Teaching and analysis laboratories need a reusable hand syringe that draws, measures and delivers up to 5 ml of water, oil, solvent or dye through ordinary needles, filters and tubing adapters. Disposable syringes swell or leach in solvents. This one must come apart by hand for washing, stand solvents, bleach and steam, and need no replacement parts. Pieces are washed in batches, so they must go back together in any pairing. The marks must last as long as the syringe.

The maker is a laboratory glassware workshop. Its hot work is done on lathes, so shapes start round. Its ground faces normally hold a 0.004 mm band; anything closer needs air gauging.

| Need | Target or limit |
|---|---|
| Yearly volume | 20,000 |
| Scale | 5 ml in 0.2 ml steps, marks at least 1.5 mm apart |
| Volume over the full scale | within 2% |
| Pressure into a blocked filter | 2.5 bar, with no more than 30 N from the thumb |
| Strength | bears 30 N from the thumb with the outlet blocked |
| Water lost past the plunger at full draw, 2.5 bar, 30 s | 0.2 ml at most |
| Force to slide, wetted with water, outlet open | 1 N at most |
| Liquid left when emptied | 0.1 ml at most |
| Outlet | male Luer slip, ISO 80369-7: 3.925 to 3.990 mm at the end, 6% taper, at least 7.5 mm long; enters hubs of 4.270 to 4.315 mm at the mouth |
| Length closed; greatest width | 120 mm; 26 mm |
| Mass | 35 g at most |
| Finger room behind the thumb rest when empty | 10 mm at least |
| Temperature | liquids at 4 to 50 °C; steam at 121 °C, taken apart |
| On a level bench | does not roll |

---

## What the liquids and the thumb demand

The worst push is 30 N into a blocked outlet. The worst leak comes at full draw, when the least plunger is left in the barrel. Solvents, bleach and steam rule out most seals, and mixed washing rules out pairs lapped to each other.

## Sealing without a seal

| Option | Result |
|---|---|
| Rubber gasket | Swells in solvents and has to be replaced. |
| PTFE ring | Resists the liquids, but takes a set and becomes a wear part. |
| Ground stainless steel plunger in a glass barrel | Austenitic stainless steel grows about 0.000013 per K more than borosilicate. From 20 to 50 °C that is 0.000013 × 11.3 × 30 = 0.004 mm, enough to jam a close fit. Bleach also pits it. |
| Ground glass plunger in a glass barrel | Nothing to replace. Both pieces grow alike, and the liquid's own film seals. |

I choose two pieces of borosilicate glass 3.3. The price is a very close fit.

## A bore between thumb force and length

Thumb force sets the largest bore: 30 N at 0.25 MPa is 120 mm², or 12.4 mm. Length sets the smallest. The tip and floor, the engagement left at full draw, the finger room and the button take about 65 mm. That leaves 55 mm of stroke, so at least 91 mm², or 10.8 mm.

Within that window I take **11.3 mm**. Its area is 100.3 mm², so 1 ml is 10 mm of travel and each 0.2 ml step is 2 mm. The stroke is 50 mm and sweeps 5.014 ml.

## How close the fit must be

The bore is 11.300 to 11.3025 mm and the plunger 11.295 to 11.2975 mm. Play on the diameter is therefore 0.0025 to 0.0075 mm in any pairing.

At full draw 32.2 mm of ground plunger stays in the bore. Leakage is πD·h³·p/(12·μ·L). For water at 20 °C and 2.5 bar, with the widest gap of 0.00375 mm a side, that is 1.2 mm³/s, or 0.036 ml in 30 s. A plunger lying against one side leaks 2.5 times as much: 0.09 ml.

Water at 50 °C sets the length. It is 1.83 times as fluid, so the loosest pair loses 0.17 ml. With 6 mm less in the bore it would lose 0.166 × 32.2/26.2 = 0.204 ml and just miss the limit. The longer fit also leaves room for the gap to widen a little under pressure, and costs under 2 g.

With the workshop's usual 0.004 mm band on each piece, the gap could reach 0.00525 mm. Leakage goes with its cube, giving 0.25 ml even at 20 °C, which fails. So both diameters are air-gauged.

## One stop, which is also the zero

The plunger could stop with its button on the flange or its nose on the floor of the bore. The button would leave no finger room and would trap liquid unless both lengths matched. The nose on the floor empties the chamber and sets the zero directly.

- The nose has a 0.5 mm chamfer. A square nose would foul the floor's 0.6 mm corner radius.
- A dark band starts where the chamfer ends, and its front edge is read against the scale. The zero mark is therefore 0.5 mm above the floor.
- The band is sunk 0.05 mm, so its stain adds nothing to the fit.
- The button's underside stands 11.5 mm clear of the barrel's end.

There is no outward stop. A retainer would add a piece to remove at every wash, and a lip in the mouth would block the hone.

## The end of the barrel

The cone is 3.96 ± 0.03 mm at its end and 9.3 mm long. Across all tolerances a hub wedges 4.7 to 6.4 mm along it, so it never reaches the shoulder.

The channel is 1.6 mm, leaving about 1.2 mm of wall behind the cone's rounded end. A 2.5 mm channel would add 0.036 ml and push the trapped liquid past 0.1 ml. A short funnel, 4 mm wide at the floor before its edge is rounded, joins channel and bore.

Honing stones cannot finish into a corner. A relief 11.6 mm in diameter and 3 mm long lets them run out before the floor.

## Walls, grip and weight

The barrel is 15.2 mm outside, with a 1.95 mm wall. I allow 7 MPa of lasting tension in glass. At 30 N the pressure is 3 bar:

- Hoop stress at the relief, beneath a 0.1 mm mark, is 0.3 × (7.5² + 5.8²)/(7.5² − 5.8²) = 1.2 MPa.
- The floor, 1.85 mm thick near its edge, taken as a clamped plate, sees 0.75 × 0.3 × 5.8²/1.85² = 2.2 MPa, before any rise at the corner radius.
- The finger flange, with 15 N from each finger at its very edge, 4.2 mm out, and 12 mm of its width working, sees 15 × 4.2/(12 × 2.6²/6) = 4.7 MPa.
- The plunger's neck, 10.8 mm outside and 7.8 mm inside, sees 30 × 8.7/90 = 2.9 MPa when the thumb pushes on the button's rim.
- The button, 3 mm thick, overhangs the neck by 3.3 mm. With the whole push at its very edge and 12 mm of its width working, it sees 30 × 3.3/(12 × 3²/6) = 5.5 MPa.

The finger flange is 23.6 mm across and 2.6 mm thick, and overhangs the body by 4.2 mm at its round ends. Two flats, 20.2 mm apart, stop it rolling. The scale is centred in line with one of them, so it faces up when the syringe lies on the other.

A solid plunger would bring the syringe to 41 g. A 7.8 mm hollow, sealed at both ends, takes out 10 g and keeps wash water out.

## Marks that outlast washing

Surface ink would wear, so the 26 marks are engraved, stained and fired. Every fifth is long. They are 0.1 mm deep (long) or 0.05 mm (short), with a round bottom of 0.4 mm radius, and fade out at both ends so as not to score the wall.

## Fire first, size last

| Piece | Material | Process | What it asks of the shape |
|---|---|---|---|
| Barrel | borosilicate glass 3.3 | Tube shrunk on an arbor; flange, shoulder and tip formed on a glass lathe; flats formed while hot; annealed; scale engraved and fired; bore honed and cone ground | Near-even walls, blended shoulder, relief at the floor |
| Plunger | borosilicate glass 3.3 | Tube sealed at both ends and headed in the flame; annealed; ground; band stained and fired; lapped | Rounded hollow ends, neck below the ground diameter, sunk band |

Lathe forming suits 20,000 a year and needs no moulds. Heat would move a finished fit, so honing, cone grinding and lapping come after all firing. The glass tube and the stain are bought in.

## Putting it together

1. Wash the abrasive off both pieces, dry and gauge them.
2. Wet the plunger and slide it nose first into the rounded mouth until it meets the floor.
3. Check free travel, zero and leakage. Weigh delivered water on samples.
4. Dry and pack.

## Check against the brief

| Target | Verdict |
|---|---|
| 20,000 a year | Planned for; output rate to be tested |
| 5 ml in 0.2 ml steps, 1.5 mm apart | Met: 2 mm |
| Volume within 2% | Nominal +0.3%, leaving about 0.85 mm for marking error; to be tested by weighing |
| 2.5 bar at 30 N or less | Met: 25 N |
| Bears 30 N, outlet blocked | Met by calculation: 5.5 MPa at most, in the button; to be proof-tested |
| Leakage 0.2 ml | Met by calculation: the loosest pair loses 0.09 ml at 20 °C and 0.17 ml at 50 °C |
| Sliding force 1 N | Estimated 0.05 N level; to be tested |
| Liquid left 0.1 ml | Met: 0.067 ml (channel 0.025, funnel 0.019, round the nose 0.023) |
| Luer outlet | Met while the ±0.03 mm band is held, which reaches the upper limit: 3.93 to 3.99 mm, 9.3 mm long; each cone is tried in a taper gauge |
| Length 120 mm, width 26 mm | Met: 114.8 and 23.6 mm |
| Mass 35 g | Met: 31 g |
| Finger room 10 mm | Met: 11.5 mm |
| Any pairing | Met while both bands are held |
| Liquids at 4 to 50 °C | Met for the fit: even a plunger 46 K warmer than its barrel uses only 0.0017 mm of the 0.0025 mm play |
| Steam, solvents, bleach | Met by the material; life of the marks to be tested |
| Does not roll | Met: rests on a flat |

**Weak spots, and what they leave open**

- The tip breaks first. A 20 N side load at its end puts about 22 MPa into its root. A snapped tip can cut, so needles must go on and off straight. The 22 MPa is three times the 7 MPa I allow for lasting tension, and the brief names no side load. The buyer must say what the tip has to bear; a lasting load above about 6 N would need a metal cone.
- Thin solvents leak more. Acetone, about three times as fluid as water, could lose about 0.27 ml in the leakage test at 20 °C. The brief limits only water, so a limit for solvents is still to be agreed; holding acetone to 0.2 ml would take a closer fit, with at most about 0.0067 mm of play, since a long enough one would break the 120 mm length limit.
- Held upright, the plunger can sink under its own weight. Tipped the other way, it can slide out. A finger must stay on it, above all with solvent or bleach inside. Whether that is safe enough is an open question to the buyer; if not, the barrel needs a removable retainer.
- Dried crystals can score or lock the fit, and both pieces must cool before they are refitted.
- Hydrofluoric acid and hot alkali attack the glass.
- The scale has no numbers, so the user counts the long marks, one for each ml.

design.py (build123d, millimetres) builds the pieces and their assembly, and ends with product, the parts list, where each made piece names the folder of its shop programs. Its other words: bodies: what moves as one, the first standing still; joints: a tree, each at 0 in the pose drawn; holds_by: the pair that keeps a setting, or hand, or load; stops: copies that meet at the end of a range; order: each copy with the way it comes from, and how far; show: about six seconds of the product at work; stands: false if it is held, hung or bolted down; comes_out: pulls right out; yearly: how many are made in a year; spec: the ratings, loads, sizes and flows of such a product; tolerances: datums, sizes and fits that matter, by piece.

FILE: design.py
"""All-glass 5 ml syringe with a Luer slip tip."""
import math

from build123d import *


GLASS = "borosilicate glass 3.3"

# Barrel: z runs from the end of the tip toward the flange
LUER_D, LUER_TAPER, LUER_L = 3.96, 0.06, 9.3  # male Luer slip, ISO 80369-7
LUER_EDGE = 0.5  # the standard's largest
LUER_BAND = 0.03  # each way on the diameter, inside the standard's 3.925 to 3.990; tried in a taper gauge
LUER_BASE_D = LUER_D + LUER_TAPER * LUER_L
ROOT_D, ROOT_Z, ROOT_R = 4.6, 10.6, 2.0
BOSS_D, BOSS_Z, BOSS_R = 8.0, 13.0, 2.0
BARREL_D, BARREL_L = 15.2, 100.3
SHOULDER_Z, SHOULDER_R = 13.5, 2.0
FLANGE_D, FLANGE_FLATS, FLANGE_T = 23.6, 20.2, 2.6
FLANGE_CORNER, FLANGE_EDGE, FLANGE_ROOT = 6.0, 1.2, 1.0
FLANGE_Z = BARREL_L - FLANGE_T
BORE_D = 11.3  # 1 ml in 10 mm
FLOOR_Z, FLOOR_R = 15.1, 0.6  # the plunger's stop
RELIEF_D, RELIEF_L, RELIEF_BLEND, RELIEF_R = 11.6, 3.0, 0.6, 2.0  # the hone runs out here, short of the floor
BORE_Z = FLOOR_Z + RELIEF_L + RELIEF_BLEND
CHANNEL_D = 1.6
FUNNEL_D, FUNNEL_L, FUNNEL_R = 4.0, 2.6, 1.5
MOUTH_R = 0.8  # lead-in for the plunger

# Plunger: z runs from the nose toward the button
PLAY = 0.0025  # the least play of the lapped fit, which the liquid's film seals
FIT_BAND = 0.0025  # bore over and plunger under, bow and ovality included: the band of interchangeable syringes, air-gauged
PLUNGER_D, PLUNGER_L = BORE_D - PLAY, 99.7
SEAL_L = 83.5  # ground length; leaves 32.2 in the bore at full draw, for water at 50 °C
NOSE_CHAMFER = 0.5  # leads into the mouth and clears the floor's corner
INDEX_W, INDEX_DEPTH, INDEX_BLEND = 1.5, 0.05, 0.2  # engraved index band, stained dark; the scale is read at its front edge
INDEX_D, INDEX_END = PLUNGER_D - 2 * INDEX_DEPTH, NOSE_CHAMFER + INDEX_W
NECK_D, NECK_BLEND = 10.8, 1.0
BUTTON_D, BUTTON_T, BUTTON_EDGE, BUTTON_ROOT = 17.4, 3.0, 1.3, 1.5
BUTTON_Z = PLUNGER_L - BUTTON_T
DISH_D, DISH_FLAT_D, DISH_DEPTH, DISH_R = 13.0, 7.0, 0.5, 8.0  # seat for the thumb
HOLLOW_D, HOLLOW_R = 7.8, 2.5
NOSE_T = 2.0

# Ticks: centred on the upper flat, with zero at the index of the closed plunger
ZERO_Z = FLOOR_Z + NOSE_CHAMFER
TICK_PITCH, DIVISIONS, MAIN_EVERY = 2.0, 25, 5
# Engraved about an axis off centre, so that they fade out at both ends: the long 0.1 deep, the short 0.05
TICK_OFFSET, TICK_R = 0.2, 0.4  # round-bottomed and polished, so as not to score the wall
SHORT_ARC, LONG_ARC = 80, 120  # degrees round the barrel, far ends
STROKE = DIVISIONS * TICK_PITCH

# Half sections, as (r, z) or (r, z, corner radius)
SHOULDER = [(ROOT_D / 2, ROOT_Z, ROOT_R), (BOSS_D / 2, BOSS_Z, BOSS_R), (BARREL_D / 2, SHOULDER_Z, SHOULDER_R)]
OUTLET = [(0, -1), (CHANNEL_D / 2, -1), (CHANNEL_D / 2, FLOOR_Z - FUNNEL_L, FUNNEL_R), (FUNNEL_D / 2, FLOOR_Z, FUNNEL_R)]
RELIEF = [(RELIEF_D / 2, FLOOR_Z, FLOOR_R), (RELIEF_D / 2, FLOOR_Z + RELIEF_L, RELIEF_R), (BORE_D / 2, BORE_Z)]
NOSE = [(INDEX_D / 2 - NOSE_CHAMFER, 0), (INDEX_D / 2, NOSE_CHAMFER), (INDEX_D / 2, INDEX_END), (PLUNGER_D / 2, INDEX_END + INDEX_BLEND)]
HEAD = [(NECK_D / 2, SEAL_L + NECK_BLEND), (NECK_D / 2, BUTTON_Z, BUTTON_ROOT),
        (BUTTON_D / 2, BUTTON_Z, BUTTON_EDGE), (BUTTON_D / 2, PLUNGER_L, BUTTON_EDGE),
        (DISH_D / 2, PLUNGER_L, DISH_R), (DISH_FLAT_D / 2, PLUNGER_L - DISH_DEPTH, DISH_R), (0, PLUNGER_L - DISH_DEPTH)]
HOLLOW = [(0, NOSE_T), (HOLLOW_D / 2, NOSE_T, HOLLOW_R), (HOLLOW_D / 2, BUTTON_Z, HOLLOW_R), (0, BUTTON_Z)]


def half_section(points):
    """A sketch in the XZ plane, to be revolved about Z."""
    with BuildSketch(Plane.XZ, mode=Mode.PRIVATE) as half:
        Polygon(*[p[:2] for p in points], align=None)
        for r, z, *radius in points:
            if radius:
                fillet(half.vertices().sort_by_distance((r, z, 0))[0], radius[0])
    return half.sketch


def rim(part, d, z):
    """The circular edge of that diameter at that height."""
    return part.edges().filter_by(GeomType.CIRCLE).filter_by(lambda e: abs(2 * e.radius - d) + abs(e.arc_center.Z - z) < 1e-3)


def ticks():
    """Each tick's z, and the radius of its floor about the off-centre axis."""
    for n in range(DIVISIONS + 1):
        end = Vector(BARREL_D / 2, 0).rotate(Axis.Z, (SHORT_ARC if n % MAIN_EVERY else LONG_ARC) / 2)
        yield ZERO_Z + n * TICK_PITCH, math.hypot(end.X + TICK_OFFSET, end.Y)


def make_barrel():
    with BuildPart() as barrel:
        # Finger flange, with two flats against rolling
        with BuildSketch(Plane.XY.offset(FLANGE_Z)) as flange:
            Circle(FLANGE_D / 2)
            Rectangle(FLANGE_FLATS, FLANGE_D, mode=Mode.INTERSECT)
            fillet(flange.edges().filter_by(GeomType.LINE).vertices(), FLANGE_CORNER)
        extrude(amount=FLANGE_T)
        fillet(barrel.edges().filter_by(Plane.XY), FLANGE_EDGE)
        # Cone, shoulder and body
        body = [(0, 0), (LUER_D / 2, 0, LUER_EDGE), (LUER_BASE_D / 2, LUER_L), *SHOULDER, (BARREL_D / 2, FLANGE_Z), (0, FLANGE_Z)]
        revolve(half_section(body), Axis.Z)
        fillet(rim(barrel, BARREL_D, FLANGE_Z), FLANGE_ROOT)
        # Channel, funnel, relief and bore
        revolve(half_section([*OUTLET, *RELIEF, (BORE_D / 2, BARREL_L), (0, BARREL_L)]), Axis.Z, mode=Mode.SUBTRACT)
        fillet(rim(barrel, BORE_D, BARREL_L), MOUTH_R)
        # Engraved scale
        for z, radius in ticks():
            with Locations((-TICK_OFFSET, 0, z)):
                Torus(radius + TICK_R, TICK_R, mode=Mode.SUBTRACT)
    return barrel.part


def make_plunger():
    with BuildPart() as plunger:
        # Nose with its index band, ground body, neck and thumb button
        revolve(half_section([(0, 0), *NOSE, (PLUNGER_D / 2, SEAL_L), *HEAD]), Axis.Z)
        # The tube's hollow, sealed at both ends
        revolve(half_section(HOLLOW), Axis.Z, mode=Mode.SUBTRACT)
    return plunger.part


AXIS_Z = FLANGE_FLATS / 2
LYING = Plane((0, 0, AXIS_Z), x_dir=(0, 0, 1), z_dir=(1, 0, 0)).location
OUT = BARREL_L - FLOOR_Z  # travel at which the plunger leaves the barrel
SET = STROKE - MAIN_EVERY * TICK_PITCH  # the 4 ml mark
THUMB = [FLOOR_Z + PLUNGER_L - DISH_DEPTH, 0, AXIS_Z]
BUTTON_RIM = [FLOOR_Z + BUTTON_Z + BUTTON_T / 2, -BUTTON_D / 2, AXIS_Z]
HOLD = [ZERO_Z + STROKE / 2, -BARREL_D / 2, AXIS_Z]
FIT = ["Plunger-1", "Barrel-1"]
AIR = 0.7  # travel that expels the air of the dead space
DRAG = 0.05  # N, level: friction of the plunger's 0.13 N of weight, and 0.01 of film; upright, the plunger slides by itself
FLOW = DRAG + 1.3  # N: 0.5 ml of water a second through a needle of bore 0.5, 40 long

if __name__ == "__main__":
    assembly = Compound(children=[
        LYING * make_barrel(),  # Barrel-1
        LYING * Pos(0, 0, FLOOR_Z) * make_plunger(),  # Plunger-1
    ])


def plunger_act(name, at, curve, *by):
    """A move of the plunger by hand, with the barrel held; curve: travel in mm against force in N."""
    return {"act": name, "joint": "plunger.slide", "from": curve[0][0], "to": curve[-1][0], "grip": "Plunger-1", "at": at,
            "hold": "Barrel-1", "by": [FIT, "viscous drag of the liquid film", *by], "curve": curve,
            "source": "flow resistance and sliding force worked; the bump on the stop estimated"}


def luer_act(name, curve):
    """The cone goes into or out of a needle's hub; curve: depth in mm against force in N."""
    return {"act": name, "mate": "luer female", "from": curve[0][0], "to": curve[-1][0], "grip": "Barrel-1", "at": HOLD,
            "by": ["6% taper wedging in the hub"], "curve": curve, "source": "usual Luer slip forces; depth worked from the taper"}


product = {
    "name": "All-glass graduated laboratory syringe, 5 ml, Luer slip",
    "yearly": 20000,
    "pieces": {
        "Barrel": {"folder": "barrel", "material": GLASS, "finish": "clear"},  # the ground cone is matt
        "Plunger": {"folder": "plunger", "material": GLASS, "finish": "clear"},  # the lapped body is matt
    },
    "bodies": {"barrel": ["Barrel-1"], "plunger": ["Plunger-1"]},
    # The plunger turns freely and has no catch or outward stop: a finger keeps it at its mark
    "joints": [{"name": "plunger", "type": "turn-slide", "on": "barrel", "moves": "plunger", "at": [FLOOR_Z, 0, AXIS_Z],
                "axis": [1, 0, 0], "range": [0, OUT], "comes_out": True, "holds_by": "hand"}],
    "stops": [{"joint": "plunger.slide", "at": 0, "between": FIT}],
    "order": [{"put": ["Barrel-1"]}, {"put": ["Plunger-1"], "from": [1, 0, 0], "travel": OUT + 2}],
    "show": [{"move": {"plunger.slide": STROKE}, "seconds": 2.5},
             {"move": {"plunger.slide": SET}, "seconds": 1},
             {"move": {"plunger.slide": 0}, "seconds": 2.5}],
    "stands": False,  # held in the hand
    "tolerances": {
        "Barrel": {"datums": [[BORE_D / 2, 0, STROKE], [BOSS_D / 2, 0, FLOOR_Z]],
                   "features": [{"at": [BORE_D / 2, 0, STROKE], "size": [0, FIT_BAND], "ra": 0.1},
                                {"at": [(LUER_D + LUER_BASE_D) / 4, 0, LUER_L / 2], "size": [-LUER_BAND, LUER_BAND], "ra": 0.8}]},
        "Plunger": {"datums": [[PLUNGER_D / 2, 0, SEAL_L / 2], [0, 0, 0]],
                    "features": [{"at": [PLUNGER_D / 2, 0, SEAL_L / 2], "size": [-FIT_BAND, 0], "ra": 0.2}]},
    },
    "spec": {
        "size": [FLOOR_Z + PLUNGER_L, FLANGE_D, FLANGE_FLATS], "grams": 31,
        "mates": [["Barrel-1", "luer male"]],
        "wetted": ["Barrel-1", "Plunger-1"], "meets": ["water", "ethanol", "acetone", "oil", "bleach", "autoclave"],
        "range_c": [4, 121], "celsius": [4, 121], "bar": 3,
        "flows": [{"of": "water", "bar": 3, "in": [0.5, 0, AXIS_Z], "out": [FLOOR_Z + STROKE / 2, 0, AXIS_Z],
                   "open": {"plunger.slide": STROKE}, "bore": 1.5}],
        "loads": [{"in": "Barrel-1", "bar": 3}, {"joint": "plunger.slide", "newtons": 30}],
        "acts": [
            {"act": "lift", "mate": "bench", "grip": "Barrel-1", "at": [ZERO_Z + STROKE, -BARREL_D / 2, AXIS_Z],
             "from": 0, "to": 50, "by": ["weight"], "curve": [[0, 0], [1, 0.3], [50, 0.3]], "source": "worked"},
            plunger_act("insert wetted plunger", THUMB, [[OUT, DRAG], [0.2, DRAG], [0, 3]]),
            luer_act("luer slip on", [[0, 0], [5.1, 0.5], [5.6, 27]]),
            plunger_act("syringe plunger, draw", BUTTON_RIM, [[0, DRAG], [AIR, FLOW], [STROKE, FLOW]], "suction"),
            plunger_act("expel air and set the mark", THUMB, [[STROKE, DRAG], [STROKE - AIR, DRAG], [STROKE - 1, FLOW], [SET, FLOW]], "back pressure"),
            plunger_act("syringe plunger, dispense", THUMB, [[SET, FLOW], [0.2, FLOW], [0, 5]], "back pressure"),
            luer_act("luer slip off", [[5.6, 25], [5.1, 0.5], [0, 0]]),
            plunger_act("pull plunger out to wash", BUTTON_RIM, [[0, DRAG], [OUT, DRAG]]),
        ],
    },
}
